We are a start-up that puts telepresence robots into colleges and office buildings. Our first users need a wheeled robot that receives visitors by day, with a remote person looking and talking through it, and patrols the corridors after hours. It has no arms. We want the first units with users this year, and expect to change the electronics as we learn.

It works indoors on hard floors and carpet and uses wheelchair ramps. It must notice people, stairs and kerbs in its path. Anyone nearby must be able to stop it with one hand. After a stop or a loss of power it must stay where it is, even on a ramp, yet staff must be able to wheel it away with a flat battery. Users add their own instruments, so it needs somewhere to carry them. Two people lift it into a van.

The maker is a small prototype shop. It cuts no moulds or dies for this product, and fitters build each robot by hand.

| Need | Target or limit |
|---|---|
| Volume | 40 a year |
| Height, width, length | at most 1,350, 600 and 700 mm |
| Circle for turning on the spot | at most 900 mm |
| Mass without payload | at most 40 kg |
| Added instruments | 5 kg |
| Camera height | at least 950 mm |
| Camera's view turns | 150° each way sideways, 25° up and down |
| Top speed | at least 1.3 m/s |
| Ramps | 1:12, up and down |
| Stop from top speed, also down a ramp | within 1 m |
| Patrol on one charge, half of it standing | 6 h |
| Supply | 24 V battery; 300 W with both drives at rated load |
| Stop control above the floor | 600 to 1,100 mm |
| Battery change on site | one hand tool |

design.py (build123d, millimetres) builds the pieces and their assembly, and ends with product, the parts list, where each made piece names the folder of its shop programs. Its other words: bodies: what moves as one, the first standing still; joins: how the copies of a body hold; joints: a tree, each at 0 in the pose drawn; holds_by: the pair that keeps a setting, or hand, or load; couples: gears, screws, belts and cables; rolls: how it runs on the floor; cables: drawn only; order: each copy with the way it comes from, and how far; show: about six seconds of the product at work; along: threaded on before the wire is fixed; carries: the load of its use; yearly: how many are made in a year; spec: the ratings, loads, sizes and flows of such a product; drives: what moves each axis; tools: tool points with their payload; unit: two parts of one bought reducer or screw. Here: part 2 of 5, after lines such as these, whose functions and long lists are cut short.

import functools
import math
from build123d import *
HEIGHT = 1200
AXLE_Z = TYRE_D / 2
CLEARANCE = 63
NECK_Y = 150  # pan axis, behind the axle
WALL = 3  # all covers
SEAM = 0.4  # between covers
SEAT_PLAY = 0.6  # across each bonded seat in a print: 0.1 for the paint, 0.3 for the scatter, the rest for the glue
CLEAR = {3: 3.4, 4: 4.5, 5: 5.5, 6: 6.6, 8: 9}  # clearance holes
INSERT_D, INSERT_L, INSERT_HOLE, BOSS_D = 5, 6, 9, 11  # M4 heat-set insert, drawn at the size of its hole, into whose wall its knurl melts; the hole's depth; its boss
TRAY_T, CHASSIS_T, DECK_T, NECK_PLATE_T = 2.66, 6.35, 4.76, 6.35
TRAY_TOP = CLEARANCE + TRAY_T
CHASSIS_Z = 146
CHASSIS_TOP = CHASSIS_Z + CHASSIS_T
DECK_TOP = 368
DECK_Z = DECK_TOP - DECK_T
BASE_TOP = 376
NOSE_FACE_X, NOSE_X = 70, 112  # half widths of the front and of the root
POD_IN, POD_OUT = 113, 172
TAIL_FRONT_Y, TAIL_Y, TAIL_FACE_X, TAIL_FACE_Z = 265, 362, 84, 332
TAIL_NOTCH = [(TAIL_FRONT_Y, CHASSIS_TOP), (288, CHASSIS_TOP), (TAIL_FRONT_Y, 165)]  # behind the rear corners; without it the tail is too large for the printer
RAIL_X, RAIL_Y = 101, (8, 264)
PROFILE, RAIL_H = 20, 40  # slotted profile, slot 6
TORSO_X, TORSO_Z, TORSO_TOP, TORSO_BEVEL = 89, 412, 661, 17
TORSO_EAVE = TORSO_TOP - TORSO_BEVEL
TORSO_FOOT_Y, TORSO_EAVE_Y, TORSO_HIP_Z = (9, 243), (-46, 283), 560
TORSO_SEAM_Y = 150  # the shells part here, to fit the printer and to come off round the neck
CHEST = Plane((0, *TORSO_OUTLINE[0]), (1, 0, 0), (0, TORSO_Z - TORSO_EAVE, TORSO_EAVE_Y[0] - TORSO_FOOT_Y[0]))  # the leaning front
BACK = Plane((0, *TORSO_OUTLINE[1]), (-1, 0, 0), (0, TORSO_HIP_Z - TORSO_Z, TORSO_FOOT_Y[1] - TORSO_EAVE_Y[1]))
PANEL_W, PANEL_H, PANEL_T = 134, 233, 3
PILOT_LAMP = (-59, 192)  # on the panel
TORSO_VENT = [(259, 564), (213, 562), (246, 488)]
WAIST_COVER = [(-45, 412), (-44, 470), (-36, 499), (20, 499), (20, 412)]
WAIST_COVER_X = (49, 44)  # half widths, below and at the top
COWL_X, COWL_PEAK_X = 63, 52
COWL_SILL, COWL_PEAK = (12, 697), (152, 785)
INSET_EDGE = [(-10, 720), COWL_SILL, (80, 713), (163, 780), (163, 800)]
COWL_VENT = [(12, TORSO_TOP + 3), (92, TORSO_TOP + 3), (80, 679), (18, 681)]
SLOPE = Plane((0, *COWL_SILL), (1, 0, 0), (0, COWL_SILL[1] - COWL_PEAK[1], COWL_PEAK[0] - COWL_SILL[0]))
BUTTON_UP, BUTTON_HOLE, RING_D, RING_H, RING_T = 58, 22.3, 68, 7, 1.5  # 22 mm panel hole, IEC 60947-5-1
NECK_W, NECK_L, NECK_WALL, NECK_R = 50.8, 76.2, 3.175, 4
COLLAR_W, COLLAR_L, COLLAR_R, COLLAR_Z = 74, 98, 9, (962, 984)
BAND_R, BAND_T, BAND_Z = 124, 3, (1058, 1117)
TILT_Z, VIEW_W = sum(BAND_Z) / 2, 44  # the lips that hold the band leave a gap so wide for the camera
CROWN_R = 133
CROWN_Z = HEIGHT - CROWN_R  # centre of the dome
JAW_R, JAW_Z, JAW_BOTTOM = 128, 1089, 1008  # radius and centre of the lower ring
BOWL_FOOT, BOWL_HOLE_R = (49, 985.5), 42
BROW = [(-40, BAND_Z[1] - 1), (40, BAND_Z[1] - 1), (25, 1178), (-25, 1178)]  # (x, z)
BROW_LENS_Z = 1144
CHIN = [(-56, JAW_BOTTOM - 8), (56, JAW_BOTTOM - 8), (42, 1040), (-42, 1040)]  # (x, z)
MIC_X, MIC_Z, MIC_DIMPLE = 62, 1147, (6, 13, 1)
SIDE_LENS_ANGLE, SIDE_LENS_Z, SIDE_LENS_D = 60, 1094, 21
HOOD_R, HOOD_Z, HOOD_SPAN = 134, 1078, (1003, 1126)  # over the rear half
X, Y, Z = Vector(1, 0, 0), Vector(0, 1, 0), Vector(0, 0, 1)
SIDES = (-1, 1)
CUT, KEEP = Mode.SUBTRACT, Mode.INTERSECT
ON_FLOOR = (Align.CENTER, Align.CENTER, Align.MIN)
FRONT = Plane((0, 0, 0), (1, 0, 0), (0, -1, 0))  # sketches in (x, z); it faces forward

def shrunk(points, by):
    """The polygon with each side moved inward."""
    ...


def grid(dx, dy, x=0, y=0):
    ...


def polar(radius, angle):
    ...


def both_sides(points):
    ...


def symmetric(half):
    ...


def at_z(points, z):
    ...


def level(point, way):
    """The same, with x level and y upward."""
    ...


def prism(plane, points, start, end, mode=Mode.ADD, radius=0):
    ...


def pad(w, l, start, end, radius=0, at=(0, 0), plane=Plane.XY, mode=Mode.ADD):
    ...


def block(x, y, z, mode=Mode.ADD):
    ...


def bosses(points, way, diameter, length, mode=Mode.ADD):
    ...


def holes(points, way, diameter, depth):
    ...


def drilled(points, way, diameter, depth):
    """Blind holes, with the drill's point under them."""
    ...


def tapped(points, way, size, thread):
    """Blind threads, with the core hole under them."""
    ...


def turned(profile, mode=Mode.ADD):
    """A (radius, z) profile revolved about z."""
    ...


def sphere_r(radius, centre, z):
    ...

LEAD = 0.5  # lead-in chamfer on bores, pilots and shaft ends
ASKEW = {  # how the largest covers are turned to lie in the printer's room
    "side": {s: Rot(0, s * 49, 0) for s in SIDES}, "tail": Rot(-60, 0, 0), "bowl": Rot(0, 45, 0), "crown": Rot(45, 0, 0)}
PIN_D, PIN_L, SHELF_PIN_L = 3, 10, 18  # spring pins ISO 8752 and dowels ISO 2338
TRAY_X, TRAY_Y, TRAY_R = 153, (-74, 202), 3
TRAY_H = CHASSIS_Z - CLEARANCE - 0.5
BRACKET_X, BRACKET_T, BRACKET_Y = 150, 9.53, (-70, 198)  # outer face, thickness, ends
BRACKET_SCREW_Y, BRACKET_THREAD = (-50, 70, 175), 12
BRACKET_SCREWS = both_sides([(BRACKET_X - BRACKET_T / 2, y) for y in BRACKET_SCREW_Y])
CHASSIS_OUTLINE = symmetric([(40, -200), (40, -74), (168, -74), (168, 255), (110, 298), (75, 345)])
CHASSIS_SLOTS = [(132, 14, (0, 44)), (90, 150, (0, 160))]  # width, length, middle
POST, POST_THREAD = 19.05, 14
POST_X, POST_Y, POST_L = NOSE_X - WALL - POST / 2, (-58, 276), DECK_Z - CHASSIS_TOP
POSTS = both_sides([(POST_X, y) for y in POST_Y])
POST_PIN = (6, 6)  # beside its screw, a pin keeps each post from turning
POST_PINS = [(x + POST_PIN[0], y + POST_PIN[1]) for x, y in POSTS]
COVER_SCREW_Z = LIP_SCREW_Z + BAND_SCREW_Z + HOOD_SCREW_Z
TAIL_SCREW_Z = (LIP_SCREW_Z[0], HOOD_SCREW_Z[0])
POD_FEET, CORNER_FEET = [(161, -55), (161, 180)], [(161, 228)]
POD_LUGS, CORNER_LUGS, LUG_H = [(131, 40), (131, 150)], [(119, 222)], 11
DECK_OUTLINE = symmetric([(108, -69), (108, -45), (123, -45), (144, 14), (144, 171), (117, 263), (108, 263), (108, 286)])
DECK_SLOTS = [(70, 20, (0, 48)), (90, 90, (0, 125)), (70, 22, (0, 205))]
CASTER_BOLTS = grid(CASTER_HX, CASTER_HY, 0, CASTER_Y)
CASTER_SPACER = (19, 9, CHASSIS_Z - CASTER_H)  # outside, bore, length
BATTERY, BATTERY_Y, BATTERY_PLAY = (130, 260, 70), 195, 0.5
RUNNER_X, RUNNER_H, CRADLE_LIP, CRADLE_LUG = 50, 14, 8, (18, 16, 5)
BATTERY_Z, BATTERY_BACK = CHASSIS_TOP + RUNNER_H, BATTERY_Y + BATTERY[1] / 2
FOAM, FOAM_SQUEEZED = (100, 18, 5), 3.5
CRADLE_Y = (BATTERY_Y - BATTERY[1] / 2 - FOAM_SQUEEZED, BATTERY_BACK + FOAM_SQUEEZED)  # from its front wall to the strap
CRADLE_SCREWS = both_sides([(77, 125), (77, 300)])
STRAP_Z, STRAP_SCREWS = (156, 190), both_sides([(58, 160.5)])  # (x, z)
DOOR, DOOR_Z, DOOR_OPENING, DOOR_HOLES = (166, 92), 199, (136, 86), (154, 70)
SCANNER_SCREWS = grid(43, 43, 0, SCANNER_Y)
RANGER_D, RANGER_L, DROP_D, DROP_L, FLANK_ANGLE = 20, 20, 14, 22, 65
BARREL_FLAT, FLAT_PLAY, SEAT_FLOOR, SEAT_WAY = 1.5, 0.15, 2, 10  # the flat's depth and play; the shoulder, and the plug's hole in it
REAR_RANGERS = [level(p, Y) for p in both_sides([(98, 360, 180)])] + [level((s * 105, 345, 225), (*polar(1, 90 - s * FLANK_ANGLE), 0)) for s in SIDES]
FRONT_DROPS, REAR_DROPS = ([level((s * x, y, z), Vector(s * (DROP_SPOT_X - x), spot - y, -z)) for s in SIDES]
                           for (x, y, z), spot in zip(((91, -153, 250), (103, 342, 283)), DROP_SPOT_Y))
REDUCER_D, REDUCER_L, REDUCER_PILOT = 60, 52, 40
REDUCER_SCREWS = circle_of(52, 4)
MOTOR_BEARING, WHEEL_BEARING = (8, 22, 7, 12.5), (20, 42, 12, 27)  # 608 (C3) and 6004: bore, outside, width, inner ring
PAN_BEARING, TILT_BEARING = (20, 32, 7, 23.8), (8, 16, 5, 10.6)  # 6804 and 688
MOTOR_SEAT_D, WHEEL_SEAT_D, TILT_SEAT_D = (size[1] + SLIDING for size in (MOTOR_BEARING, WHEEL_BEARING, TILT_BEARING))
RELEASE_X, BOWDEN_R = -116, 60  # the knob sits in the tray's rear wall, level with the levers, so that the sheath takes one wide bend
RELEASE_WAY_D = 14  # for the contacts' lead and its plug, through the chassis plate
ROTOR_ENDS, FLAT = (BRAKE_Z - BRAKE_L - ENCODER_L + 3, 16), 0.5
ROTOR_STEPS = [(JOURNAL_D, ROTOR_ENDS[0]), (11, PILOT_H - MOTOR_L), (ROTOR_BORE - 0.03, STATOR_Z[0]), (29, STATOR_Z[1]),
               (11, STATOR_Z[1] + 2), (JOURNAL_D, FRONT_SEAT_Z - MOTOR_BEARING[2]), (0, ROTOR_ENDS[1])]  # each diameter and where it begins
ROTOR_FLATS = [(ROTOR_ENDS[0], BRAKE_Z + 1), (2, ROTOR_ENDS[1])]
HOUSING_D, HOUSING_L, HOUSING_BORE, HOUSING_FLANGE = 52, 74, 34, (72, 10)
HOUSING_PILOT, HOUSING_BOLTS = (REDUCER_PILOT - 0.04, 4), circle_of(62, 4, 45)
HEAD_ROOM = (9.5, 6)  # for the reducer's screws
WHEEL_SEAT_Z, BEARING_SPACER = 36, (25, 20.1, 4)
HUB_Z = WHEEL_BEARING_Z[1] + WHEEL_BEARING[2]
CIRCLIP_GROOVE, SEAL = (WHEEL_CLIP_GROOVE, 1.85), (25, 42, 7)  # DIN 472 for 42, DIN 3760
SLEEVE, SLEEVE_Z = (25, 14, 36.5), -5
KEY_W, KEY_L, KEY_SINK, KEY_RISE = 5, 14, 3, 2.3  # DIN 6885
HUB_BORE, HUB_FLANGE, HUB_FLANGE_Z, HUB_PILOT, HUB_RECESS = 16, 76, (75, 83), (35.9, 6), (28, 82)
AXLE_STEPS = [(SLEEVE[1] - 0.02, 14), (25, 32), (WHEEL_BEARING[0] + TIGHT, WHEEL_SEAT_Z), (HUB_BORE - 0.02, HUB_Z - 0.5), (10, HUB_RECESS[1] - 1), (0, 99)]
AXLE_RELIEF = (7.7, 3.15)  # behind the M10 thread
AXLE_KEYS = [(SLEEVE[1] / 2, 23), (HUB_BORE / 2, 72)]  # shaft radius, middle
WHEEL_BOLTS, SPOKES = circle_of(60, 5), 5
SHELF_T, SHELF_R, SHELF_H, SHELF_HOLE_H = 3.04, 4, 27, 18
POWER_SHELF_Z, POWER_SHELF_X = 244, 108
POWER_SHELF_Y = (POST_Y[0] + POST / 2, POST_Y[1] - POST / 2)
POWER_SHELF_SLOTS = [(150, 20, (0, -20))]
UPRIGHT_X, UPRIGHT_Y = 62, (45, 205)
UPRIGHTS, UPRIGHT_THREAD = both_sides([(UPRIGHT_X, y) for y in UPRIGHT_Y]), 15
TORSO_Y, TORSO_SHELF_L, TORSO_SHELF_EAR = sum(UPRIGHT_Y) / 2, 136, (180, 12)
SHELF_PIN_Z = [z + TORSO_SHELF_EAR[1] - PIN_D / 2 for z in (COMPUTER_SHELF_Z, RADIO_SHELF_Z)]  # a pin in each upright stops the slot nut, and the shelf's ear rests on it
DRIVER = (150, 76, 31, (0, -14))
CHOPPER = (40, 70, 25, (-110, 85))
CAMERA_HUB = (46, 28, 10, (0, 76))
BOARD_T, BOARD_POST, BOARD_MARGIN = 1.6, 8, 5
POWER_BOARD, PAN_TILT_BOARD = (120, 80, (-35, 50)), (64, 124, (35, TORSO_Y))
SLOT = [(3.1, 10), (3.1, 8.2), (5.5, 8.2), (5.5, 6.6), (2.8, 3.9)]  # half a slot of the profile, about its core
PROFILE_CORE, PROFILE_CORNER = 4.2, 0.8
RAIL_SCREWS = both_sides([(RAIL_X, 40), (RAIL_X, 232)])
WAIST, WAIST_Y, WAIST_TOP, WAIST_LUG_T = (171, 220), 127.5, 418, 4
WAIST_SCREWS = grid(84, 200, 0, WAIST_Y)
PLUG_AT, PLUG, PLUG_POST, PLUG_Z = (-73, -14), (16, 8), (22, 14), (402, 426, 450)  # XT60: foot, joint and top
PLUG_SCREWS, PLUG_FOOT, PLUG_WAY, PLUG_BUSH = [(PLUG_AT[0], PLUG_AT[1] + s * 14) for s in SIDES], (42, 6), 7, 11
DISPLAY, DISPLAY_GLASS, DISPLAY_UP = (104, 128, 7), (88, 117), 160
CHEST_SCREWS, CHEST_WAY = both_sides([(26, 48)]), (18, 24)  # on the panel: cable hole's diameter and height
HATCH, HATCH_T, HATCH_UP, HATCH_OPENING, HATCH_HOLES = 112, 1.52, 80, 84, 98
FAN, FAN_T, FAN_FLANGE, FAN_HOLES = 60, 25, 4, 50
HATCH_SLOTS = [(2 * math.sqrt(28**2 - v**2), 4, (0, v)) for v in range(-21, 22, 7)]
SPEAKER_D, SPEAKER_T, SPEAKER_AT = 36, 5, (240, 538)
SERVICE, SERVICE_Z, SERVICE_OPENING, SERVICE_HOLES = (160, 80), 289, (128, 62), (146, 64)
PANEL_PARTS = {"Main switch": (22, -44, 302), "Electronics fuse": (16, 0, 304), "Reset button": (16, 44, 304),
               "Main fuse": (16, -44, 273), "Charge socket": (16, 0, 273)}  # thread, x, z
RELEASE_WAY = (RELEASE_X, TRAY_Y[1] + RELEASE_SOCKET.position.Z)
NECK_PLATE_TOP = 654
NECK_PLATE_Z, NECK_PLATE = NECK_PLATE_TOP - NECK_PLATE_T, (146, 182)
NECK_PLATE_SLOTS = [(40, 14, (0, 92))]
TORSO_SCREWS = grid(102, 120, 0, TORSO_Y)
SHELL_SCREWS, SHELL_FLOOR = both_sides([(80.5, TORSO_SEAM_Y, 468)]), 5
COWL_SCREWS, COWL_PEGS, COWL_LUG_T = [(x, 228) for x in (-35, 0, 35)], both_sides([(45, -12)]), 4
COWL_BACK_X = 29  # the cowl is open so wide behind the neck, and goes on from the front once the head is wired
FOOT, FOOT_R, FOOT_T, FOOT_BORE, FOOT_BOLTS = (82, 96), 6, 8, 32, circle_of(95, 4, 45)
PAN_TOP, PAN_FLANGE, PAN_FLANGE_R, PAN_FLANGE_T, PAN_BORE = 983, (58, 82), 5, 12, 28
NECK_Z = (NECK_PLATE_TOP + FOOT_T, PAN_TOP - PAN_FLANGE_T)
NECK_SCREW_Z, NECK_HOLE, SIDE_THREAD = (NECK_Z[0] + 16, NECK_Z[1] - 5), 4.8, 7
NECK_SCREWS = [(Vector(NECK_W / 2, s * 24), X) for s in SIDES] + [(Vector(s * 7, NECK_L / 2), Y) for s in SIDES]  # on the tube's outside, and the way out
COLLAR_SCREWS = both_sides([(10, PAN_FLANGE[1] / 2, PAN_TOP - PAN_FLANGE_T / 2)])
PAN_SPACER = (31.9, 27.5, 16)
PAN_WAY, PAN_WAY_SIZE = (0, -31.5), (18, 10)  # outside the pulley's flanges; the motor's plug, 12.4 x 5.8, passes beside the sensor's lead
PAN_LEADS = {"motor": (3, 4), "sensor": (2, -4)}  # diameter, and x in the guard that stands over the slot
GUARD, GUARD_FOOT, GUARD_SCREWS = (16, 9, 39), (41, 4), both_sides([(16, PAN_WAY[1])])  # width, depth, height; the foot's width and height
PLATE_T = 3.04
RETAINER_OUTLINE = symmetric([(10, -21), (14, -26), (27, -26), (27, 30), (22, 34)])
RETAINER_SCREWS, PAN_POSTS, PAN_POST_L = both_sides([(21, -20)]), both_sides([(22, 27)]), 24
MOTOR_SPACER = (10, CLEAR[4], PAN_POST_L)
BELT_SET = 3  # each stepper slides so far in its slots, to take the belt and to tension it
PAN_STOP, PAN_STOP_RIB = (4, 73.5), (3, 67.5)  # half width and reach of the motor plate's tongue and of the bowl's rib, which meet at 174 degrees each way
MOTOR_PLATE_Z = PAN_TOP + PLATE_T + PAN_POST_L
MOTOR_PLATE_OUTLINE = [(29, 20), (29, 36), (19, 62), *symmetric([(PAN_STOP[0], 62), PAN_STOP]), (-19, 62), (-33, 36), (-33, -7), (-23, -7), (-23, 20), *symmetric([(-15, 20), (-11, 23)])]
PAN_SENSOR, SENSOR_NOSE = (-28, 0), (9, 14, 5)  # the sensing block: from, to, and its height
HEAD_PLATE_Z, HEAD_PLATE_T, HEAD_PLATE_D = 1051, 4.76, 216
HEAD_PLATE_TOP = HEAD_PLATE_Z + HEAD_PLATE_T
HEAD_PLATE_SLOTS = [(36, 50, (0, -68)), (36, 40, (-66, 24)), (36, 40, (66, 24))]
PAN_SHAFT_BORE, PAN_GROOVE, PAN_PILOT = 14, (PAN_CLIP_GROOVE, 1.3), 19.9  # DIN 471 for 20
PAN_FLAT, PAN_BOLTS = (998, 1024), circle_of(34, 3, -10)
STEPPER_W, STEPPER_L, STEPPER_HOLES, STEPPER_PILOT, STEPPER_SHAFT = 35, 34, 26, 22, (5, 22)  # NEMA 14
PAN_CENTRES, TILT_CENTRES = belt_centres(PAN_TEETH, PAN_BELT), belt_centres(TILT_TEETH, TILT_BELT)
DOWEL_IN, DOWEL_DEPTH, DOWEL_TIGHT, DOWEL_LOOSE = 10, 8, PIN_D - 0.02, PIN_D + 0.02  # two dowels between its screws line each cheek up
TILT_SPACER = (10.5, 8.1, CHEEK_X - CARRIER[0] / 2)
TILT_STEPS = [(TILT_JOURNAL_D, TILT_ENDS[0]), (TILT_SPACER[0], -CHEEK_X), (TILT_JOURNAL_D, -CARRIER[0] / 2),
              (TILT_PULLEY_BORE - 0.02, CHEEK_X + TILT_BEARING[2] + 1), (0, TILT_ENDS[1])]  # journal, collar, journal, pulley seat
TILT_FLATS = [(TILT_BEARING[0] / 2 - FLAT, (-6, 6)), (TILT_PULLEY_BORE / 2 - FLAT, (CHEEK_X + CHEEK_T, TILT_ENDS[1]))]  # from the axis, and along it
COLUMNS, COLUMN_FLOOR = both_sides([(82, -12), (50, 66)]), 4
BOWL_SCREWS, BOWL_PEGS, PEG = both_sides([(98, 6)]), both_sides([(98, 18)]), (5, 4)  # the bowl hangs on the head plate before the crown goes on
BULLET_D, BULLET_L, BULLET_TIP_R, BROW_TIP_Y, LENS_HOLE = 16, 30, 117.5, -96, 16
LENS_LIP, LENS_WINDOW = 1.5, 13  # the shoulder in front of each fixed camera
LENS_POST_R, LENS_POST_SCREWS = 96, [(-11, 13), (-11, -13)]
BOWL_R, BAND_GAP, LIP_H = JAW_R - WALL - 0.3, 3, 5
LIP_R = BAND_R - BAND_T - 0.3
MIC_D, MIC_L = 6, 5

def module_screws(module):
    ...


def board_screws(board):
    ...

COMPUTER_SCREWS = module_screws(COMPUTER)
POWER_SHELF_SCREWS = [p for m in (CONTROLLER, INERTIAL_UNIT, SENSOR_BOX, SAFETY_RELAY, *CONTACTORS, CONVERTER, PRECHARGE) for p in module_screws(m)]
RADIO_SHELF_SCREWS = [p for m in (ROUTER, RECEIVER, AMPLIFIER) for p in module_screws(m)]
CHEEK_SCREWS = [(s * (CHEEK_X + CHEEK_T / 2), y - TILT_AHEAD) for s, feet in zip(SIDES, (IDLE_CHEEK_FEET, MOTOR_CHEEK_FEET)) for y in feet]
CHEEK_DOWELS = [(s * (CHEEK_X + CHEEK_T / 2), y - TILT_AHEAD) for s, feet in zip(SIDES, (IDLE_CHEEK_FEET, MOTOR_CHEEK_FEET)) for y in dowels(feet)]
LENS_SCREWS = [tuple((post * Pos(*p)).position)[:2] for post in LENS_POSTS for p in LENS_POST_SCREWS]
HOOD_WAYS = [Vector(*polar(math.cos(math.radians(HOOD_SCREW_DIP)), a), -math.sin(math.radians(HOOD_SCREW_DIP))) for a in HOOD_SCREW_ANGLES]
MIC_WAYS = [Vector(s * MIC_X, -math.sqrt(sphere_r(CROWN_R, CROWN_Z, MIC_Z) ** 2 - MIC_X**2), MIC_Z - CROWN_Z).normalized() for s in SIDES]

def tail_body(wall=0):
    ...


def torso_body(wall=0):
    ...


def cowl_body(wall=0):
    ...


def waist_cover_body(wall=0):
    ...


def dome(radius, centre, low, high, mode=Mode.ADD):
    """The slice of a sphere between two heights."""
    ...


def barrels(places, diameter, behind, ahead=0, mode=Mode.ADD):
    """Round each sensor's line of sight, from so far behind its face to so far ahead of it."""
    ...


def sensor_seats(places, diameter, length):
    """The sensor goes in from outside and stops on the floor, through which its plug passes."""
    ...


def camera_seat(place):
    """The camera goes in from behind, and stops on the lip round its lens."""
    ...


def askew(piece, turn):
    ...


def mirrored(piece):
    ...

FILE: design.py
def make_tail_cover():
    screws = [(x, TAIL_Y, z) for x, z in grid(*SERVICE_HOLES, 0, SERVICE_Z) + grid(*DOOR_HOLES, 0, DOOR_Z)]
    with BuildPart() as seats:
        bosses(screws, -Y, BOSS_D, LUG_H)
        add(tail_body(WALL / 2), mode=KEEP)
        barrels(REAR_RANGERS[:2], RANGER_D + 2 * WALL, RANGER_L + 8)  # as far as the slanted wall
        barrels(REAR_RANGERS[2:], RANGER_D + 2 * WALL, RANGER_L + SEAT_FLOOR)
        barrels(REAR_DROPS, DROP_D + 2 * WALL, DROP_L + SEAT_FLOOR)
    with BuildPart() as tail:
        add(tail_body())
        add(tail_body(WALL), mode=CUT)
        inner = NOSE_X - WALL
        block((-inner, inner), (TAIL_FRONT_Y - 1, TAIL_FRONT_Y + WALL + 1), (0, BASE_TOP - WALL), CUT)  # open to the front
        prism(Plane.XY, symmetric([(inner, TAIL_FRONT_Y), (inner, 318), (82, 346)]), 0, CHASSIS_TOP + WALL + 0.5, CUT)  # and below
        add(seats.part)
        for opening, z in ((SERVICE_OPENING, SERVICE_Z), (DOOR_OPENING, DOOR_Z)):
            pad(*opening, -TAIL_Y - 1, 20 - TAIL_Y, 4, (0, z), FRONT, CUT)
        holes(screws, -Y, INSERT_D, INSERT_HOLE)
        sensor_seats(REAR_RANGERS, RANGER_D, RANGER_L)
        sensor_seats(REAR_DROPS, DROP_D, DROP_L)
        holes([(-NOSE_X - 1, POST_Y[1], z) for z in TAIL_SCREW_Z], X, CLEAR[4], 2 * NOSE_X + 2)
        prism(Plane.YZ, TAIL_NOTCH, -POD_OUT, POD_OUT, CUT)
    return askew(tail.part, ASKEW["tail"])


def make_battery_cradle():
    inner, (front, rear) = BATTERY[0] / 2 + BATTERY_PLAY, CRADLE_Y
    outer, top = inner + WALL, BATTERY_Z + BATTERY[2] + BATTERY_PLAY
    with BuildPart() as cradle:
        block((-outer, outer), (front - WALL, rear), (CHASSIS_TOP, top + WALL))
        prism(Plane.XY, symmetric([(inner, front), (inner, rear - 6), (inner + 1.5, rear)]), BATTERY_Z, top, CUT)  # flared at the mouth
        block((-RUNNER_X, RUNNER_X), (front, rear), (CHASSIS_TOP, BATTERY_Z), CUT)  # two runners, over the caster's nuts
        block((CRADLE_LIP - inner, inner - CRADLE_LIP), (front, rear), (top, top + WALL), CUT)
        for x, y in CRADLE_SCREWS:
            pad(CRADLE_LUG[0] + 2, CRADLE_LUG[1], CHASSIS_TOP, CHASSIS_TOP + CRADLE_LUG[2], 3, (x - math.copysign(2, x), y))
        holes(at_z(CRADLE_SCREWS, CHASSIS_TOP), Z, CLEAR[5], CRADLE_LUG[2])
        holes([(x, rear, z) for x, z in STRAP_SCREWS], -Y, INSERT_D, INSERT_HOLE)
    return cradle.part


def make_waist_collar():
    w, l = WAIST
    with BuildPart() as collar:
        pad(w, l, DECK_TOP, WAIST_TOP, 6, (0, WAIST_Y))
        pad(w - 2 * WALL, l - 2 * WALL, DECK_TOP, WAIST_TOP, 3, (0, WAIST_Y), mode=CUT)
        for p in WAIST_SCREWS:  # lugs
            pad(12, 17, DECK_TOP, DECK_TOP + WAIST_LUG_T, 3, p)
        holes(at_z(WAIST_SCREWS, DECK_TOP), Z, CLEAR[4], WAIST_LUG_T)
    return collar.part


def make_plug_post():
    (x, y), top = PLUG_AT, PLUG_Z[0] + 6
    with BuildPart() as post:
        pad(*PLUG_POST, DECK_TOP, top, 2, PLUG_AT)
        pad(PLUG_POST[0], PLUG_FOOT[0], DECK_TOP, DECK_TOP + PLUG_FOOT[1], 3, PLUG_AT)
        pad(PLUG[0] + SEAT_PLAY, PLUG[1] + SEAT_PLAY, PLUG_Z[0], top, at=PLUG_AT, mode=CUT)
        bosses([(x, y, DECK_TOP)], -Z, PLUG_BUSH, DECK_T + 1)  # lines the hole in the deck
        holes([(x, y, top)], -Z, PLUG_WAY, top - DECK_Z + 1)
        holes(at_z(PLUG_SCREWS, DECK_TOP), Z, CLEAR[4], PLUG_FOOT[1])
    return post.part


def on(plane, points, z=0):
    return [plane.from_local_coords((u, v, z)) for u, v in points]


@functools.cache
def torso_shell():
    hatch_screws = grid(HATCH_HOLES, HATCH_HOLES, 0, HATCH_UP)
    with BuildPart() as tubes:  # two screws pass through these from behind, and draw the shells together
        bosses([(x, y - LUG_H, z) for x, y, z in SHELL_SCREWS], Y, 13, 140)
        add(torso_body(WALL / 2), mode=KEEP)
    with BuildPart() as shell:
        add(torso_body())
        add(torso_body(WALL), mode=CUT)
        pad(2 * (TORSO_X - WALL), TORSO_FOOT_Y[1] - TORSO_FOOT_Y[0] - 2 * WALL - 1, TORSO_Z - 1, TORSO_Z + WALL + 1, at=(0, sum(TORSO_FOOT_Y) / 2), mode=CUT)
        add(tubes.part)
        holes(SHELL_SCREWS, -Y, INSERT_D, INSERT_HOLE)
        holes(SHELL_SCREWS, Y, CLEAR[4], SHELL_FLOOR)
        holes([(x, y + SHELL_FLOOR, z) for x, y, z in SHELL_SCREWS], Y, 8.5, 140)
        # recess for the panel, with a window for the display behind it
        pad(PANEL_W + 12, PANEL_H - 1, -PANEL_T - WALL, -1, at=(0, (PANEL_H + 3) / 2), plane=CHEST)
        pad(PANEL_W + 2 * SEAM, PANEL_H + 10, -PANEL_T, 1, at=(0, PANEL_H / 2 - 5 + SEAM), plane=CHEST, mode=CUT)
        pad(DISPLAY[0] + 2, DISPLAY[1] + 2, -10, 0, 2, (0, DISPLAY_UP), CHEST, CUT)
        holes(on(CHEST, [PILOT_LAMP]), -CHEST.z_dir, 7, 10)
        holes(on(CHEST, CHEST_SCREWS), -CHEST.z_dir, CLEAR[4], 10)
        holes(on(CHEST, [(0, CHEST_WAY[1])]), -CHEST.z_dir, CHEST_WAY[0], 10)
        # hatch in the back
        bosses(on(BACK, hatch_screws, -1), -BACK.z_dir, BOSS_D, LUG_H - 1)
        holes(on(BACK, hatch_screws), -BACK.z_dir, INSERT_D, INSERT_HOLE)
        pad(HATCH_OPENING, HATCH_OPENING, -5, 1, 6, (0, HATCH_UP), BACK, CUT)
        # three-cornered vents, with a seat for the speaker behind each
        for s in SIDES:
            prism(Plane.YZ, shrunk(TORSO_VENT, -4), s * (TORSO_X - WALL - 2), s * (TORSO_X - 1), radius=4)
            bosses([(s * (TORSO_X - 1), *SPEAKER_AT)], -s * X, SPEAKER_D + 4, WALL + 1)
            prism(Plane.YZ, TORSO_VENT, s * (TORSO_X - WALL), s * (TORSO_X + 1), CUT)
            prism(Plane.YZ, shrunk(TORSO_VENT, 4), s * (TORSO_X - 10), s * TORSO_X, CUT)
        # top: pads on the neck plate, seats for the cowl
        bosses(at_z(TORSO_SCREWS, NECK_PLATE_TOP), Z, BOSS_D, TORSO_TOP - NECK_PLATE_TOP)
        holes(at_z(TORSO_SCREWS, TORSO_TOP), -Z, CLEAR[4], 10)
        bosses(at_z(COWL_SCREWS, TORSO_TOP), -Z, BOSS_D, LUG_H)
        holes(at_z(COWL_SCREWS, TORSO_TOP), -Z, INSERT_D, INSERT_HOLE)
        holes(at_z(COWL_PEGS, TORSO_TOP), -Z, 5.4, WALL + 1)
        pad(FOOT[0] + 3, 138, NECK_PLATE_TOP, TORSO_TOP + 1, 5, (0, 132), mode=CUT)
    return shell.part


def make_front_torso_shell():
    with BuildPart() as shell:
        add(torso_shell())
        split(bisect_by=Plane.ZX.offset(TORSO_SEAM_Y), keep=Keep.BOTTOM)
    return shell.part


def make_rear_torso_shell():
    inner, height = TORSO_X - WALL, (SHELL_SCREWS[0][2] + 12, TORSO_EAVE - 5)
    with BuildPart() as shell:
        add(torso_shell())
        split(bisect_by=Plane.ZX.offset(TORSO_SEAM_Y), keep=Keep.TOP)
        for s in SIDES:  # tongues that slide into the front shell
            block((s * (inner + 1), s * (inner - 2)), (TORSO_SEAM_Y, TORSO_SEAM_Y + 6), height)
            block((s * (inner - 0.3), s * (inner - 2)), (TORSO_SEAM_Y - 8, TORSO_SEAM_Y), height)
    return shell.part


def make_torso_vent(side):
    corners = shrunk(TORSO_VENT, 0.3)
    with BuildPart() as vent:
        prism(Plane.YZ, corners, side * (TORSO_X - WALL), side * (TORSO_X - 1))
        holes([(side * TORSO_X, y, z) for z, row in ((552, (227, 234, 241, 248)), (544, (231, 238, 245)), (536, (234, 241, 248)), (528, (238, 245))) for y in row], -side * X, 3, 5)  # sound holes
    return vent.part


def make_left_torso_vent():
    return make_torso_vent(-1)


def make_right_torso_vent():
    return make_torso_vent(1)


def make_waist_cover():
    with BuildPart() as seats:
        bosses(on(CHEST, CHEST_SCREWS), CHEST.z_dir, BOSS_D, 60)
        add(waist_cover_body(WALL / 2), mode=KEEP)
    with BuildPart() as cover:
        add(waist_cover_body())
        fillet([e for e in cover.edges() if e.center().Y < -30 and e.center().Z > TORSO_Z + 1 and abs(e.center().X) > 1], 2)
        add(waist_cover_body(WALL), mode=CUT)
        pad(2 * (WAIST_COVER_X[0] - WALL - 1), 60, TORSO_Z - 1, TORSO_Z + WALL + 0.5, at=(0, WAIST_COVER[0][0] + WALL + 31), mode=CUT)  # open below for the wires
        add(seats.part)
        split(bisect_by=CHEST, keep=Keep.TOP)
        holes(on(CHEST, CHEST_SCREWS), CHEST.z_dir, INSERT_D, INSERT_HOLE)
    return cover.part


def neck_opening():
    pad(NECK_W + 1.2, NECK_L + 1.2, TORSO_TOP + 20, 800, NECK_R, (0, NECK_Y), mode=CUT)


@functools.cache
def cowl_shell():
    with BuildPart() as lap:  # the inset is bonded on this ledge
        add(cowl_body(WALL - 1))
        add(cowl_body(2 * WALL - 0.5), mode=CUT)
        prism(Plane.YZ, [(y - 3, z + 6) for y, z in INSET_EDGE[1:4]] + [(y + 3, z - 7) for y, z in INSET_EDGE[3:0:-1]], -COWL_X, COWL_X, KEEP)
        add(make_cowl_inset(), mode=CUT)
        block((-COWL_X, COWL_X), (0, 200), (750, 800), CUT)
    with BuildPart() as cowl:
        add(cowl_body())
        add(cowl_body(WALL), mode=CUT)
        prism(Plane.YZ, INSET_EDGE + [(INSET_EDGE[0][0], INSET_EDGE[-1][1])], -POD_OUT, POD_OUT, CUT)
        add(lap.part)
        pad(2 * (COWL_X - WALL - 2), 218, TORSO_TOP - 1, TORSO_TOP + WALL + 0.5, 3, (0, 107), mode=CUT)  # open below
        neck_opening()
        prism(Plane.YZ, COWL_VENT, -POD_OUT, POD_OUT, CUT)
        bosses(at_z(COWL_SCREWS, TORSO_TOP), Z, BOSS_D, COWL_LUG_T)
        holes(at_z(COWL_SCREWS, TORSO_TOP), Z, CLEAR[4], COWL_LUG_T)
        holes(at_z(COWL_SCREWS, TORSO_TOP + COWL_LUG_T), Z, 8.5, 100)  # for the driver
        bosses(at_z(COWL_PEGS, TORSO_TOP + 1), -Z, 5, WALL + 2)
    return cowl.part


def make_shoulder_cowl():
    with BuildPart() as cowl:
        add(cowl_shell())
        block((-COWL_BACK_X, COWL_BACK_X), (NECK_Y + NECK_L / 2 - NECK_R, 300), (TORSO_TOP, 800), CUT)
    return cowl.part


def make_cowl_back():
    with BuildPart() as back:
        add(cowl_shell())
        block((SEAM - COWL_BACK_X, COWL_BACK_X - SEAM), (NECK_Y + NECK_L / 2 - NECK_R + SEAM, 300), (TORSO_TOP, 800), KEEP)
    return back.part


@functools.cache
def make_cowl_inset():
    with BuildPart() as inset:
        add(cowl_body())
        add(cowl_body(WALL), mode=CUT)
        prism(Plane.YZ, INSET_EDGE + [(INSET_EDGE[0][0], INSET_EDGE[-1][1])], -POD_OUT, POD_OUT, KEEP)
        split(bisect_by=Plane.ZX.offset(COWL_SILL[0] + WALL), keep=Keep.TOP)  # a feather edge wouldn't print
        neck_opening()
        holes(on(SLOPE, [(0, BUTTON_UP)], 1), -SLOPE.z_dir, BUTTON_HOLE, WALL + 2)
    return inset.part


def make_cowl_vent(side):
    with BuildPart() as vent:
        prism(Plane.YZ, shrunk(COWL_VENT, SEAM / 2), side * (COWL_X - 5), side * (COWL_X - 2))
        for y in range(24, 78, 9):  # slits
            block((side * 50, side * 70), (y, y + 4), (TORSO_TOP + 7, TORSO_TOP + 15), CUT)
    return vent.part


def make_left_cowl_vent():
    return make_cowl_vent(-1)


def make_right_cowl_vent():
    return make_cowl_vent(1)


def make_button_ring():
    r = RING_D / 2
    with BuildPart() as ring:
        turned([(BUTTON_HOLE / 2, 0), (r, 0), (r - 1, RING_H), (r - 4, RING_H), (r - 6, RING_T), (BUTTON_HOLE / 2, RING_T)])
    return ring.part


def make_neck_collar():
    with BuildPart() as collar:
        pad(COLLAR_W, COLLAR_L, *COLLAR_Z, COLLAR_R)
        chamfer(collar.edges().group_by(Axis.Z)[0], 1)
        pad(PAN_FLANGE[0] + 0.6, PAN_FLANGE[1] + 0.3, *COLLAR_Z, 4, (0, -0.15), mode=CUT)
        holes(COLLAR_SCREWS, Y, CLEAR[4], 10)
        holes([(x, y + WALL, z) for x, y, z in COLLAR_SCREWS], Y, 8.5, 10)
    return collar.part


def on_jaw(radius):
    return [Vector(0, 0, JAW_Z) + way * radius for way in HOOD_WAYS]

def make_head_bowl():
    foot_r, foot_z = BOWL_FOOT
    outer = [(sphere_r(BOWL_R, JAW_Z, z), z) for z in (JAW_BOTTOM, 1030, BAND_Z[0] - 1)]
    inner = [(sphere_r(BOWL_R - WALL, JAW_Z, z), z) for z in (BAND_Z[0] - 1, 1030, JAW_BOTTOM + 2)]
    top = BAND_Z[0] + LIP_H
    with BuildPart() as tubes:  # the crown's screws pass up through these
        bosses(at_z(COLUMNS, foot_z), Z, 13, HEAD_PLATE_Z - foot_z)
        block((-PAN_STOP_RIB[0], PAN_STOP_RIB[0]), (-PAN_STOP_RIB[1], -BOWL_R), (foot_z, MOTOR_PLATE_Z + 2 * PLATE_T))  # pan stop
        turned([(0, foot_z + 1), (foot_r, foot_z + 1), (outer[0][0], JAW_BOTTOM + 1), (outer[0][0], top), (0, top)], KEEP)
    with BuildPart() as pillars:  # under the head plate
        for screw_at, peg_at in zip(BOWL_SCREWS, BOWL_PEGS):
            pad(BOSS_D, peg_at[1] - screw_at[1] + BOSS_D, JAW_BOTTOM, HEAD_PLATE_Z, 5, (screw_at[0], (screw_at[1] + peg_at[1]) / 2))
        dome(BOWL_R - WALL / 2, JAW_Z, JAW_BOTTOM, top, KEEP)
        with Locations(*at_z(BOWL_PEGS, HEAD_PLATE_Z)):
            Cone(PEG[0] / 2, PEG[0] / 2 - LEAD, PEG[1], align=ON_FLOOR)
        holes(at_z(BOWL_SCREWS, HEAD_PLATE_Z), -Z, INSERT_D, INSERT_HOLE)
    with BuildPart() as bowl:
        with BuildSketch(Plane.YZ):
            with BuildLine():
                Polyline(inner[2], (foot_r - 1, foot_z + WALL), (BOWL_HOLE_R, foot_z + WALL), (BOWL_HOLE_R, foot_z), BOWL_FOOT, outer[0])
                ThreePointArc(*outer)
                Polyline(outer[2], (LIP_R, BAND_Z[0] + 1), (LIP_R, top), (LIP_R - WALL, top), inner[0])
                ThreePointArc(*inner)
            make_face()
        revolve(axis=Axis.Z)
        add(tubes.part)
        add(pillars.part)
        holes(at_z(COLUMNS, foot_z), Z, 8.5, HEAD_PLATE_Z - COLUMN_FLOOR - foot_z)
        holes(at_z(COLUMNS, HEAD_PLATE_Z), -Z, CLEAR[4], COLUMN_FLOOR)
        for p, way in zip(on_jaw(BOWL_R + 0.15), HOOD_WAYS):
            bosses([p], -way, BOSS_D, LUG_H)
            holes([p], -way, INSERT_D, INSERT_HOLE)
        block((0.3 - BAND_GAP / 2, BAND_GAP / 2 - 0.3), (LIP_R - 1, BAND_R - 0.5), (BAND_Z[0] + 0.5, top))  # keys the band
        block((-VIEW_W / 2, VIEW_W / 2), (-BAND_R, 0), (BAND_Z[0], top + 1), CUT)
    return askew(bowl.part, ASKEW["bowl"])


def make_right_jaw():
    with BuildPart() as jaw:
        dome(JAW_R, JAW_Z, JAW_BOTTOM, BAND_Z[0])
        dome(JAW_R - WALL, JAW_Z, JAW_BOTTOM - 1, BAND_Z[0] + 1, CUT)
        prism(FRONT, CHIN, 0, 200, CUT, 6)
        for p, way in zip(on_jaw(JAW_R + 1), HOOD_WAYS):
            holes([p], -way, CLEAR[4], 2 * WALL)
        split(bisect_by=Plane.YZ.offset(SEAM), keep=Keep.TOP)  # the ring is halved to go round the bowl
    return jaw.part


def make_left_jaw():
    return mirrored(make_right_jaw())


def make_head_band():
    with BuildPart() as band:
        bosses([(0, 0, BAND_Z[0])], Z, 2 * BAND_R, BAND_Z[1] - BAND_Z[0])
        holes([(0, 0, BAND_Z[0])], Z, 2 * (BAND_R - BAND_T), BAND_Z[1] - BAND_Z[0])
        block((-BAND_GAP / 2, BAND_GAP / 2), (0, 2 * BAND_R), BAND_Z, CUT)  # seam under the hood
        for s in SIDES:
            holes([(0, 0, SIDE_LENS_Z)], Vector(*polar(1, s * SIDE_LENS_ANGLE - 90)), SIDE_LENS_D, 2 * BAND_R)
    return band.part


def make_head_crown():
    low, centre = BAND_Z[1], Vector(0, 0, CROWN_Z)
    with BuildPart() as inner:
        prism(FRONT, shrunk(BROW, -5), 0, 200)  # ledge behind the brow
        dome(CROWN_R - 2 * WALL, CROWN_Z, low - 10, HEIGHT, CUT)
        block((-200, 200), (-200, 200), (0, low), CUT)
        bosses(at_z(COLUMNS, HEAD_PLATE_TOP), Z, BOSS_D, 150)
        bosses([(0, BROW_TIP_Y + 20, BROW_LENS_Z)], -Y, BULLET_D + 2 * WALL, 50)
        for way in MIC_WAYS:
            bosses([centre + way * (CROWN_R - WALL - MIC_L - 1)], way, MIC_D + 4, 10)
        dome(CROWN_R - WALL / 2, CROWN_Z, HEAD_PLATE_Z, HEIGHT, KEEP)
    with BuildPart() as recess:
        prism(FRONT, BROW, 0, 200)
        dome(CROWN_R - WALL - 0.2, CROWN_Z, low - 10, HEIGHT, CUT)
    with BuildPart() as crown:
        dome(CROWN_R, CROWN_Z, low, HEIGHT + 1)
        dome(CROWN_R - WALL, CROWN_Z, low - 1, HEIGHT, CUT)
        add(inner.part)
        turned([(LIP_R, low - LIP_H), (LIP_R, low + 1), (LIP_R - WALL, low + 7), (LIP_R - WALL, low - LIP_H)])  # lip inside the band
        block((-VIEW_W / 2, VIEW_W / 2), (-BAND_R, 0), (low - LIP_H - 1, low), CUT)
        add(recess.part, mode=CUT)
        camera_seat(level((0, BROW_TIP_Y, BROW_LENS_Z), -Y))
        holes(at_z(COLUMNS, HEAD_PLATE_TOP), Z, INSERT_D, INSERT_HOLE)
        for way in MIC_WAYS:
            holes([centre + way * 100], way, MIC_D + SEAT_PLAY, CROWN_R - WALL - 101)
            holes([centre + way * 100], way, 4, 40)
            pad(*MIC_DIMPLE[:2], -MIC_DIMPLE[2], 1, 2.9, plane=Plane(centre + way * CROWN_R, Z.cross(way), way), mode=CUT)
    return askew(crown.part, ASKEW["crown"])


def make_brow_panel():
    with BuildPart() as brow:
        dome(CROWN_R - 0.5, CROWN_Z, BAND_Z[1], HEIGHT)
        dome(CROWN_R - WALL - 0.1, CROWN_Z, BAND_Z[1] - 1, HEIGHT, CUT)
        prism(FRONT, shrunk(BROW, 0.3), 0, 200, KEEP)
        holes([(0, 0, BROW_LENS_Z)], -Y, LENS_HOLE, CROWN_R)
    return brow.part


def make_head_hood():
    low, high = HOOD_SPAN
    with BuildPart() as room:
        dome(HOOD_R - WALL, HOOD_Z, low + WALL, high - 10)
        split(bisect_by=Plane.ZX.offset(WALL), keep=Keep.TOP)
        for p, way in zip(on_jaw(JAW_R - 5), HOOD_WAYS):  # leaves the screw bosses
            holes([p], way, 14, 25)
    with BuildPart() as hood:
        dome(HOOD_R, HOOD_Z, low, high)
        split(bisect_by=Plane.ZX.offset(0.5), keep=Keep.TOP)
        add(room.part, mode=CUT)
        dome(JAW_R + 0.05, JAW_Z, low - 1, BAND_Z[0] + 0.5, CUT)
        holes([(0, 0, BAND_Z[0] - 1)], Z, 2 * BAND_R + 0.8, BAND_Z[1] - BAND_Z[0] + 2)
        dome(CROWN_R + 0.3, CROWN_Z, BAND_Z[1], high + 1, CUT)
        for p, way in zip(on_jaw(JAW_R + 4), HOOD_WAYS):
            holes([p], -way, CLEAR[4], 10)
            holes([p], way, 8.5, 20)
    return hood.part


def make_lens_post():
    high, tip = SIDE_LENS_Z - HEAD_PLATE_TOP, BULLET_TIP_R - LENS_POST_R
    with BuildPart() as post:
        pad(21, 38, 0, WAIST_LUG_T, 4, (-6, 0))
        pad(10, 14, 0, high, 2)
        bosses([(-5, 0, high)], X, BULLET_D + 2 * WALL, tip + LENS_LIP + 5)  # its end is the lens's black surround
        camera_seat(level((tip, 0, high), X))
        holes(at_z(LENS_POST_SCREWS, 0), Z, CLEAR[4], WAIST_LUG_T)
    return post.part


def make_lead_guard():
    w, depth, high = GUARD
    with BuildPart() as guard:  # takes both fixed leads past the pan pulley; they are pressed into its grooves from the front
        pad(GUARD_FOOT[0], depth, 0, GUARD_FOOT[1], 4, PAN_WAY)
        pad(w, depth, 0, high, 1, PAN_WAY)
        for d, x in PAN_LEADS.values():
            through([(x, PAN_WAY[1])], d + 0.3, high)
            block((x - 0.4 * d, x + 0.4 * d), (PAN_WAY[1] - depth, PAN_WAY[1]), (0, high), CUT)
        through(GUARD_SCREWS, CLEAR[3], GUARD_FOOT[1])
    return guard.part


# ================================================================ sheet and plate: each lies on z = 0
def slot_radius(w, l):
    return min(w, l, 16) / 2 - 0.5


def slots(windows, thickness):
    for w, l, middle in windows:
        pad(w, l, 0, thickness, slot_radius(w, l), middle, mode=CUT)


def through(points, diameter, thickness):
    holes(at_z(points, 0), Z, diameter, thickness)


def belt_slots(points, width, start, end, angle=0):
    """Slots that let a stepper slide."""
    with BuildSketch(Plane.XY.offset(start)) as sketch:
        with Locations(*points):
            SlotCenterToCenter(BELT_SET, width, rotation=angle)
    extrude(sketch.sketch, amount=end - start, mode=CUT)


def channel(plane, ends, height, thickness, radius, span):
    """Sheet bent to a U, which stands on z = 0 between its two outer faces."""
    (a, b), top = ends, 2 * height
    prism(plane, [(a, 0), (b, 0), (b, top), (a, top)], *span, radius=radius + thickness)
    prism(plane, [(a + thickness, thickness), (b - thickness, thickness), (b - thickness, top), (a + thickness, top)], *span, CUT, radius)
    block((-400, 400), (-400, 400), (height, top), CUT)


def make_chassis_tray():
    with BuildPart() as tray:
        channel(Plane.YZ, TRAY_Y, TRAY_H, TRAY_T, TRAY_R, (-TRAY_X, TRAY_X))
        through(BRACKET_SCREWS, CLEAR[5], TRAY_T)
        holes([(RELEASE_X, TRAY_Y[1], AXLE_Z - CLEARANCE)], -Y, 16.3, TRAY_T)  # for the brake release
    return tray.part


def make_drive_bracket():
    (front, rear), low, high = BRACKET_Y, TRAY_TOP - AXLE_Z, CHASSIS_Z - AXLE_Z
    with BuildPart() as bracket:
        prism(Plane.XY, [(front, high), (front, low + 4), (front + 4, low), (rear - 4, low), (rear, low + 4), (rear, high)], 0, BRACKET_T)
        through([(0, 0)], REDUCER_PILOT, BRACKET_T)
        through(REDUCER_SCREWS, CLEAR[5], BRACKET_T)
        through(HOUSING_BOLTS, 5, BRACKET_T)
        for edge, way in ((low, Y), (high, -Y)):
            tapped([(y, edge, BRACKET_T / 2) for y in BRACKET_SCREW_Y], way, 5, BRACKET_THREAD)
    return bracket.part


CHASSIS_TAPS = {5: CRADLE_SCREWS, 3: module_screws(DRIVER) + module_screws(CHOPPER)}


def make_chassis_plate():
    with BuildPart() as plate:
        prism(Plane.XY, CHASSIS_OUTLINE, 0, CHASSIS_T, radius=4)
        through([RELEASE_WAY], RELEASE_WAY_D, CHASSIS_T)
        through(POST_PINS, PIN_D, CHASSIS_T)
        slots(CHASSIS_SLOTS, CHASSIS_T)
        through(BRACKET_SCREWS, CLEAR[5], CHASSIS_T)
        through(POSTS, CLEAR[6], CHASSIS_T)
        through(CASTER_BOLTS, CLEAR[8], CHASSIS_T)
        through(both_sides(POD_FEET + CORNER_FEET) + SCANNER_SCREWS, CLEAR[4], CHASSIS_T)
        for size, points in CHASSIS_TAPS.items():
            through(points, size, CHASSIS_T)
    return plate.part


def make_battery_strap():
    (low, high), half = STRAP_Z, BATTERY[0] / 2
    with BuildPart() as strap:  # it bars the cradle's mouth
        prism(Plane.XY, symmetric([(half, high), (half, low), (RUNNER_X, low), (RUNNER_X, BATTERY_Z + 1)]), 0, PLATE_T, radius=2)
        through(STRAP_SCREWS, CLEAR[4], PLATE_T)
    return strap.part


def make_battery_door():
    with BuildPart() as door:
        pad(*DOOR, 0, HATCH_T, 6)
        through(grid(*DOOR_HOLES), CLEAR[4], HATCH_T)
    return door.part


def make_battery_pad():
    with BuildPart() as foam:
        pad(*FOAM[:2], 0, FOAM[2], 5)
    return foam.part


DECK_TAPS = {4: WAIST_SCREWS + PLUG_SCREWS}


def make_deck():
    with BuildPart() as deck:
        prism(Plane.XY, DECK_OUTLINE, 0, DECK_T, radius=0.8)
        slots(DECK_SLOTS, DECK_T)
        through(POSTS, CLEAR[6], DECK_T)
        through(RAIL_SCREWS + UPRIGHTS, CLEAR[5], DECK_T)
        through(both_sides(POD_LUGS + CORNER_LUGS), CLEAR[4], DECK_T)
        through([PLUG_AT], PLUG_BUSH + 0.4, DECK_T)
        through(DECK_TAPS[4], 4, DECK_T)
    return deck.part


POWER_SHELF_TAPS = {3: POWER_SHELF_SCREWS + board_screws(POWER_BOARD)}


def make_power_shelf():
    with BuildPart() as shelf:
        channel(Plane.YZ, POWER_SHELF_Y, SHELF_H, SHELF_T, SHELF_R, (-POWER_SHELF_X, POWER_SHELF_X))
        holes([(s * POST_X, POST_Y[0], SHELF_HOLE_H) for s in SIDES], Y, CLEAR[4], POST_Y[1] - POST_Y[0])
        slots(POWER_SHELF_SLOTS, SHELF_T)
        through(POWER_SHELF_TAPS[3], 3, SHELF_T)
    return shelf.part


TORSO_SHELF_X = UPRIGHT_X + PROFILE / 2 + SHELF_T


def torso_shelf():
    """A tray between the uprights, whose flanges have ears that lie on them."""
    length, ear = TORSO_SHELF_EAR
    channel(FRONT, (-TORSO_SHELF_X, TORSO_SHELF_X), SHELF_H, SHELF_T, SHELF_R, (-TORSO_Y - length / 2, length / 2 - TORSO_Y))
    for s in SIDES:
        block((-100, 100), (TORSO_Y + s * TORSO_SHELF_L / 2, TORSO_Y + s * length), (0, ear), CUT)
    holes([(-100, y, SHELF_HOLE_H) for y in UPRIGHT_Y], X, CLEAR[4], 200)


COMPUTER_SHELF_TAPS = {3: COMPUTER_SCREWS}


def make_computer_shelf():
    with BuildPart() as shelf:
        torso_shelf()
        through(COMPUTER_SHELF_TAPS[3], 3, SHELF_T)
    return shelf.part


RADIO_SHELF_TAPS = {3: RADIO_SHELF_SCREWS + board_screws(PAN_TILT_BOARD)}


def make_radio_shelf():
    with BuildPart() as shelf:
        torso_shelf()
        through(RADIO_SHELF_TAPS[3], 3, SHELF_T)
    return shelf.part


NECK_PLATE_TAPS = {4: TORSO_SCREWS, 5: [(x, NECK_Y + y) for x, y in FOOT_BOLTS]}


def make_neck_plate():
    with BuildPart() as plate:
        pad(*NECK_PLATE, 0, NECK_PLATE_T, 4, (0, TORSO_Y))
        slots(NECK_PLATE_SLOTS, NECK_PLATE_T)
        through([(0, NECK_Y)], FOOT_BORE, NECK_PLATE_T)
        through(UPRIGHTS, CLEAR[5], NECK_PLATE_T)
        for size, points in NECK_PLATE_TAPS.items():
            through(points, size, NECK_PLATE_T)
    return plate.part


def make_torso_panel():
    with BuildPart() as panel:
        pad(PANEL_W, PANEL_H, 0, PANEL_T, 1, (0, PANEL_H / 2))
        pad(DISPLAY_GLASS[0] + SEAM, DISPLAY_GLASS[1] + SEAM, 0, PANEL_T, at=(0, DISPLAY_UP), mode=CUT)  # the dark glass lies flush in this window
        through([PILOT_LAMP], 5.1, PANEL_T)
        through(CHEST_SCREWS, CLEAR[4], PANEL_T)  # under the waist cover
        through([(0, CHEST_WAY[1])], CHEST_WAY[0], PANEL_T)
    return panel.part


def make_torso_hatch():
    with BuildPart() as hatch:
        pad(HATCH, HATCH, 0, HATCH_T, 6)
        slots(HATCH_SLOTS, HATCH_T)
        through(grid(HATCH_HOLES, HATCH_HOLES) + grid(FAN_HOLES, FAN_HOLES), CLEAR[4], HATCH_T)
    return hatch.part


def make_service_panel():
    with BuildPart() as panel:
        pad(*SERVICE, 0, HATCH_T, 6)
        through(grid(*SERVICE_HOLES), CLEAR[4], HATCH_T)
        for thread, x, z in PANEL_PARTS.values():
            through([(x, SERVICE_Z - z)], thread + 0.3, HATCH_T)
    return panel.part


def make_bearing_retainer():
    with BuildPart() as plate:
        prism(Plane.XY, RETAINER_OUTLINE, 0, PLATE_T, radius=1.5)
        through([(0, 0)], PAN_BORE, PLATE_T)
        through(RETAINER_SCREWS, CLEAR[3], PLATE_T)
        through(PAN_POSTS, CLEAR[4], PLATE_T)
    return plate.part


def make_pan_motor_plate():
    with BuildPart() as plate:
        prism(Plane.XY, MOTOR_PLATE_OUTLINE, 0, PLATE_T, radius=2)
        through([(0, PAN_CENTRES)], STEPPER_PILOT + 0.4, PLATE_T)
        through(grid(STEPPER_HOLES, STEPPER_HOLES, 0, PAN_CENTRES), CLEAR[3], PLATE_T)
        belt_slots(PAN_POSTS, 4.3, 0, PLATE_T, 90)
        through([PAN_SENSOR], 3, PLATE_T)
    return plate.part


HEAD_PLATE_TAPS = {3: module_screws(CAMERA_HUB), 4: LENS_SCREWS}


def make_head_plate():
    with BuildPart() as plate:
        Cylinder(HEAD_PLATE_D / 2, HEAD_PLATE_T, align=ON_FLOOR)
        slots(HEAD_PLATE_SLOTS, HEAD_PLATE_T)
        through([(0, 0)], PAN_PILOT + 0.3, HEAD_PLATE_T)
        through(PAN_BOLTS + COLUMNS + CHEEK_SCREWS + BOWL_SCREWS, CLEAR[4], HEAD_PLATE_T)
        through(BOWL_PEGS, PEG[0] + 0.4, HEAD_PLATE_T)
        through(CHEEK_DOWELS, DOWEL_TIGHT, HEAD_PLATE_T)
        for size, points in HEAD_PLATE_TAPS.items():
            through(points, size, HEAD_PLATE_T)
    return plate.part


def board(size):
    with BuildPart() as laminate:
        pad(*size[:2], 0, BOARD_T, 2)
        through(board_screws((*size[:2], (0, 0))), 3.2, BOARD_T)
    return laminate.part


def make_power_board():
    return board(POWER_BOARD)


def make_pan_tilt_board():
    return board(PAN_TILT_BOARD)


# ================================================================ sawn bar, profile and tube: each stands on z = 0
def make_post():
    with BuildPart() as post:
        pad(POST, POST, 0, POST_L)
        tapped([(0, 0, 0)], Z, 6, POST_THREAD)
        tapped([(0, 0, POST_L)], -Z, 6, POST_THREAD)
        drilled([(*POST_PIN, 0)], Z, PIN_D, PIN_L / 2 + 1)
        holes([(-POST / 2, 0, z - CHASSIS_TOP) for z in COVER_SCREW_Z], X, 4, POST)
        holes([(0, -POST / 2, POWER_SHELF_Z + SHELF_HOLE_H - CHASSIS_TOP)], Y, 4, POST)
    return post.part


def profile_outline(cells):
    """The section of a slotted profile of one or two cells, which lie along y."""
    slot = SLOT + [(-u, v) for u, v in SLOT[::-1]]
    half, reach = PROFILE / 2, (cells - 1) * PROFILE / 2
    points = []
    for turn, middles in ((0, [reach]), (90, [reach, -reach][:cells]), (180, [-reach]), (270, [-reach, reach][:cells])):
        c, s = (round(v) for v in polar(1, turn))
        for k, middle in enumerate(middles):
            face = [(half - PROFILE_CORNER, half)] * (k == 0) + slot + [(PROFILE_CORNER - half, half)] * (k == len(middles) - 1)
            points += [(c * u - s * v, s * u + c * v + middle) for u, v in face]
    return points


RAIL_VOID = symmetric([(2.8, -6.1), (6.2, -2.7), (8.2, -2.7), (8.2, 2.7), (6.2, 2.7), (2.8, 6.1)])
RAIL_L, UPRIGHT_L = RAIL_Y[1] - RAIL_Y[0], NECK_PLATE_Z - DECK_TOP


def make_rail():
    with BuildPart() as rail:
        prism(Plane.XY, profile_outline(2), 0, RAIL_L)
        prism(Plane.XY, RAIL_VOID, 0, RAIL_L, CUT)
        through([(0, s * PROFILE / 2) for s in SIDES], PROFILE_CORE, RAIL_L)
    return rail.part


def make_upright():
    with BuildPart() as upright:
        prism(Plane.XY, profile_outline(1), 0, UPRIGHT_L)
        through([(0, 0)], PROFILE_CORE, UPRIGHT_L)
        holes([(0, 0, 0)], Z, 5, UPRIGHT_THREAD)
        holes([(0, 0, UPRIGHT_L)], -Z, 5, UPRIGHT_THREAD)
        holes([(-PROFILE / 2, 0, z - DECK_TOP) for z in SHELF_PIN_Z], X, PIN_D, PROFILE)
    return upright.part


def make_neck_tube():
    length = NECK_Z[1] - NECK_Z[0]
    with BuildPart() as tube:
        pad(NECK_W, NECK_L, 0, length, NECK_R)
        pad(NECK_W - 2 * NECK_WALL, NECK_L - 2 * NECK_WALL, 0, length, NECK_R - NECK_WALL, mode=CUT)
        for p, out in NECK_SCREWS:
            holes([p + Z * (z - NECK_Z[0]) for z in NECK_SCREW_Z], -out, NECK_HOLE, NECK_WALL + 1)
    return tube.part


# ================================================================ turned pieces, about z
def stepped(steps, lead=LEAD):
    """The outside of a shaft from its diameters and where each begins; every outer corner is chamfered."""
    points = []
    for before, (d, z), (after, end) in zip([0] + [d for d, _ in steps], steps, steps[1:]):
        points += [(d / 2 - lead, z), (d / 2, z + lead)] if d > before else [(d / 2, z)]
        points += [(d / 2, end - lead), (d / 2 - lead, end)] if d > after else [(d / 2, end)]
    return points


def bored(steps, lead=LEAD):
    """The same for a bore."""
    points = []
    for before, (d, z), (after, end) in zip([1000] + [d for d, _ in steps], steps, steps[1:]):
        points += [(d / 2 + lead, z), (d / 2, z + lead)] if d < before else [(d / 2, z)]
        points += [(d / 2, end - lead), (d / 2 + lead, end)] if d < (after or 1000) else [(d / 2, end)]
    return points


def shaft(outside, inside=None):
    turned(outside + (inside[::-1] if inside else [(0, outside[-1][1]), (0, outside[0][1])]))


def bush_profiles(size):
    outside, bore, length = size
    return stepped([(outside, 0), (0, length)], 0.3), bored([(bore, 0), (0, length)], 0.3)


def bush(size):
    with BuildPart() as ring:
        shaft(*bush_profiles(size))
    return ring.part


def make_caster_spacer():
    return bush(CASTER_SPACER)


def make_bearing_spacer():
    return bush(BEARING_SPACER)


def make_pan_spacer():
    return bush(PAN_SPACER)


def make_motor_spacer():
    return bush(MOTOR_SPACER)


def make_tilt_spacer():
    return bush(TILT_SPACER)


def keyway(bore, span):
    block((0, bore / 2 + KEY_RISE), (-KEY_W / 2, KEY_W / 2), span, CUT)


def make_coupling_sleeve():
    with BuildPart() as sleeve:
        shaft(*bush_profiles(SLEEVE))
        keyway(SLEEVE[1], (0, SLEEVE[2]))
    return sleeve.part


HOUSING_OUTSIDE = stepped([(HOUSING_PILOT[0], -HOUSING_PILOT[1]), (HOUSING_FLANGE[0], 0), (HOUSING_D, HOUSING_FLANGE[1]), (0, HOUSING_L)])
HOUSING_INSIDE = bored([(HOUSING_BORE, -HOUSING_PILOT[1]), (WHEEL_SEAT_D, WHEEL_SEAT_Z), (0, HOUSING_L)])


def make_bearing_housing():
    with BuildPart() as housing:
        shaft(HOUSING_OUTSIDE, HOUSING_INSIDE)
        holes([(0, 0, HUB_Z)], Z, *CIRCLIP_GROOVE)
        through(HOUSING_BOLTS, CLEAR[5], HOUSING_FLANGE[1])
        through(REDUCER_SCREWS, *HEAD_ROOM)
    return housing.part


def make_axle():
    relief_d, relief_w = AXLE_RELIEF
    start = AXLE_STEPS[-2][1]
    with BuildPart() as axle:
        shaft(stepped(AXLE_STEPS))
        turned([(relief_d / 2, start), (6, start), (6, start + relief_w), (relief_d / 2, start + relief_w)], CUT)
        for radius, middle in AXLE_KEYS:
            with BuildSketch(Plane.YZ.offset(radius - KEY_SINK)):
                with Locations((0, middle)):
                    SlotOverall(KEY_L, KEY_W, rotation=90)
            extrude(amount=KEY_W, mode=CUT)
    return axle.part


HUB_END = HUB_FLANGE_Z[1] + HUB_PILOT[1]
HUB_OUTSIDE = stepped([(SEAL[0], HUB_Z), (HUB_FLANGE, HUB_FLANGE_Z[0]), (HUB_PILOT[0], HUB_FLANGE_Z[1]), (0, HUB_END)])
HUB_INSIDE = bored([(HUB_BORE, HUB_Z), (HUB_RECESS[0], HUB_RECESS[1]), (0, HUB_END)])


def make_wheel_hub():
    with BuildPart() as hub:
        shaft(HUB_OUTSIDE, HUB_INSIDE)
        keyway(HUB_BORE, (HUB_Z, HUB_END))
        holes(at_z(WHEEL_BOLTS, HUB_Z), Z, 6, HUB_END - HUB_Z)
    return hub.part

def make_rotor_shaft():
    with BuildPart() as rotor:
        shaft(stepped(ROTOR_STEPS, 0.3))
        for span in ROTOR_FLATS:
            block((MOTOR_BEARING[0] / 2 - FLAT, 5), (-5, 5), span, CUT)
    return rotor.part


def make_tilt_shaft():
    d = TILT_BEARING[0]
    with BuildPart() as rod:
        shaft(stepped(TILT_STEPS, 0.3))
        for x, span in TILT_FLATS:
            block((x, d), (-d, d), span, CUT)
    return rod.part
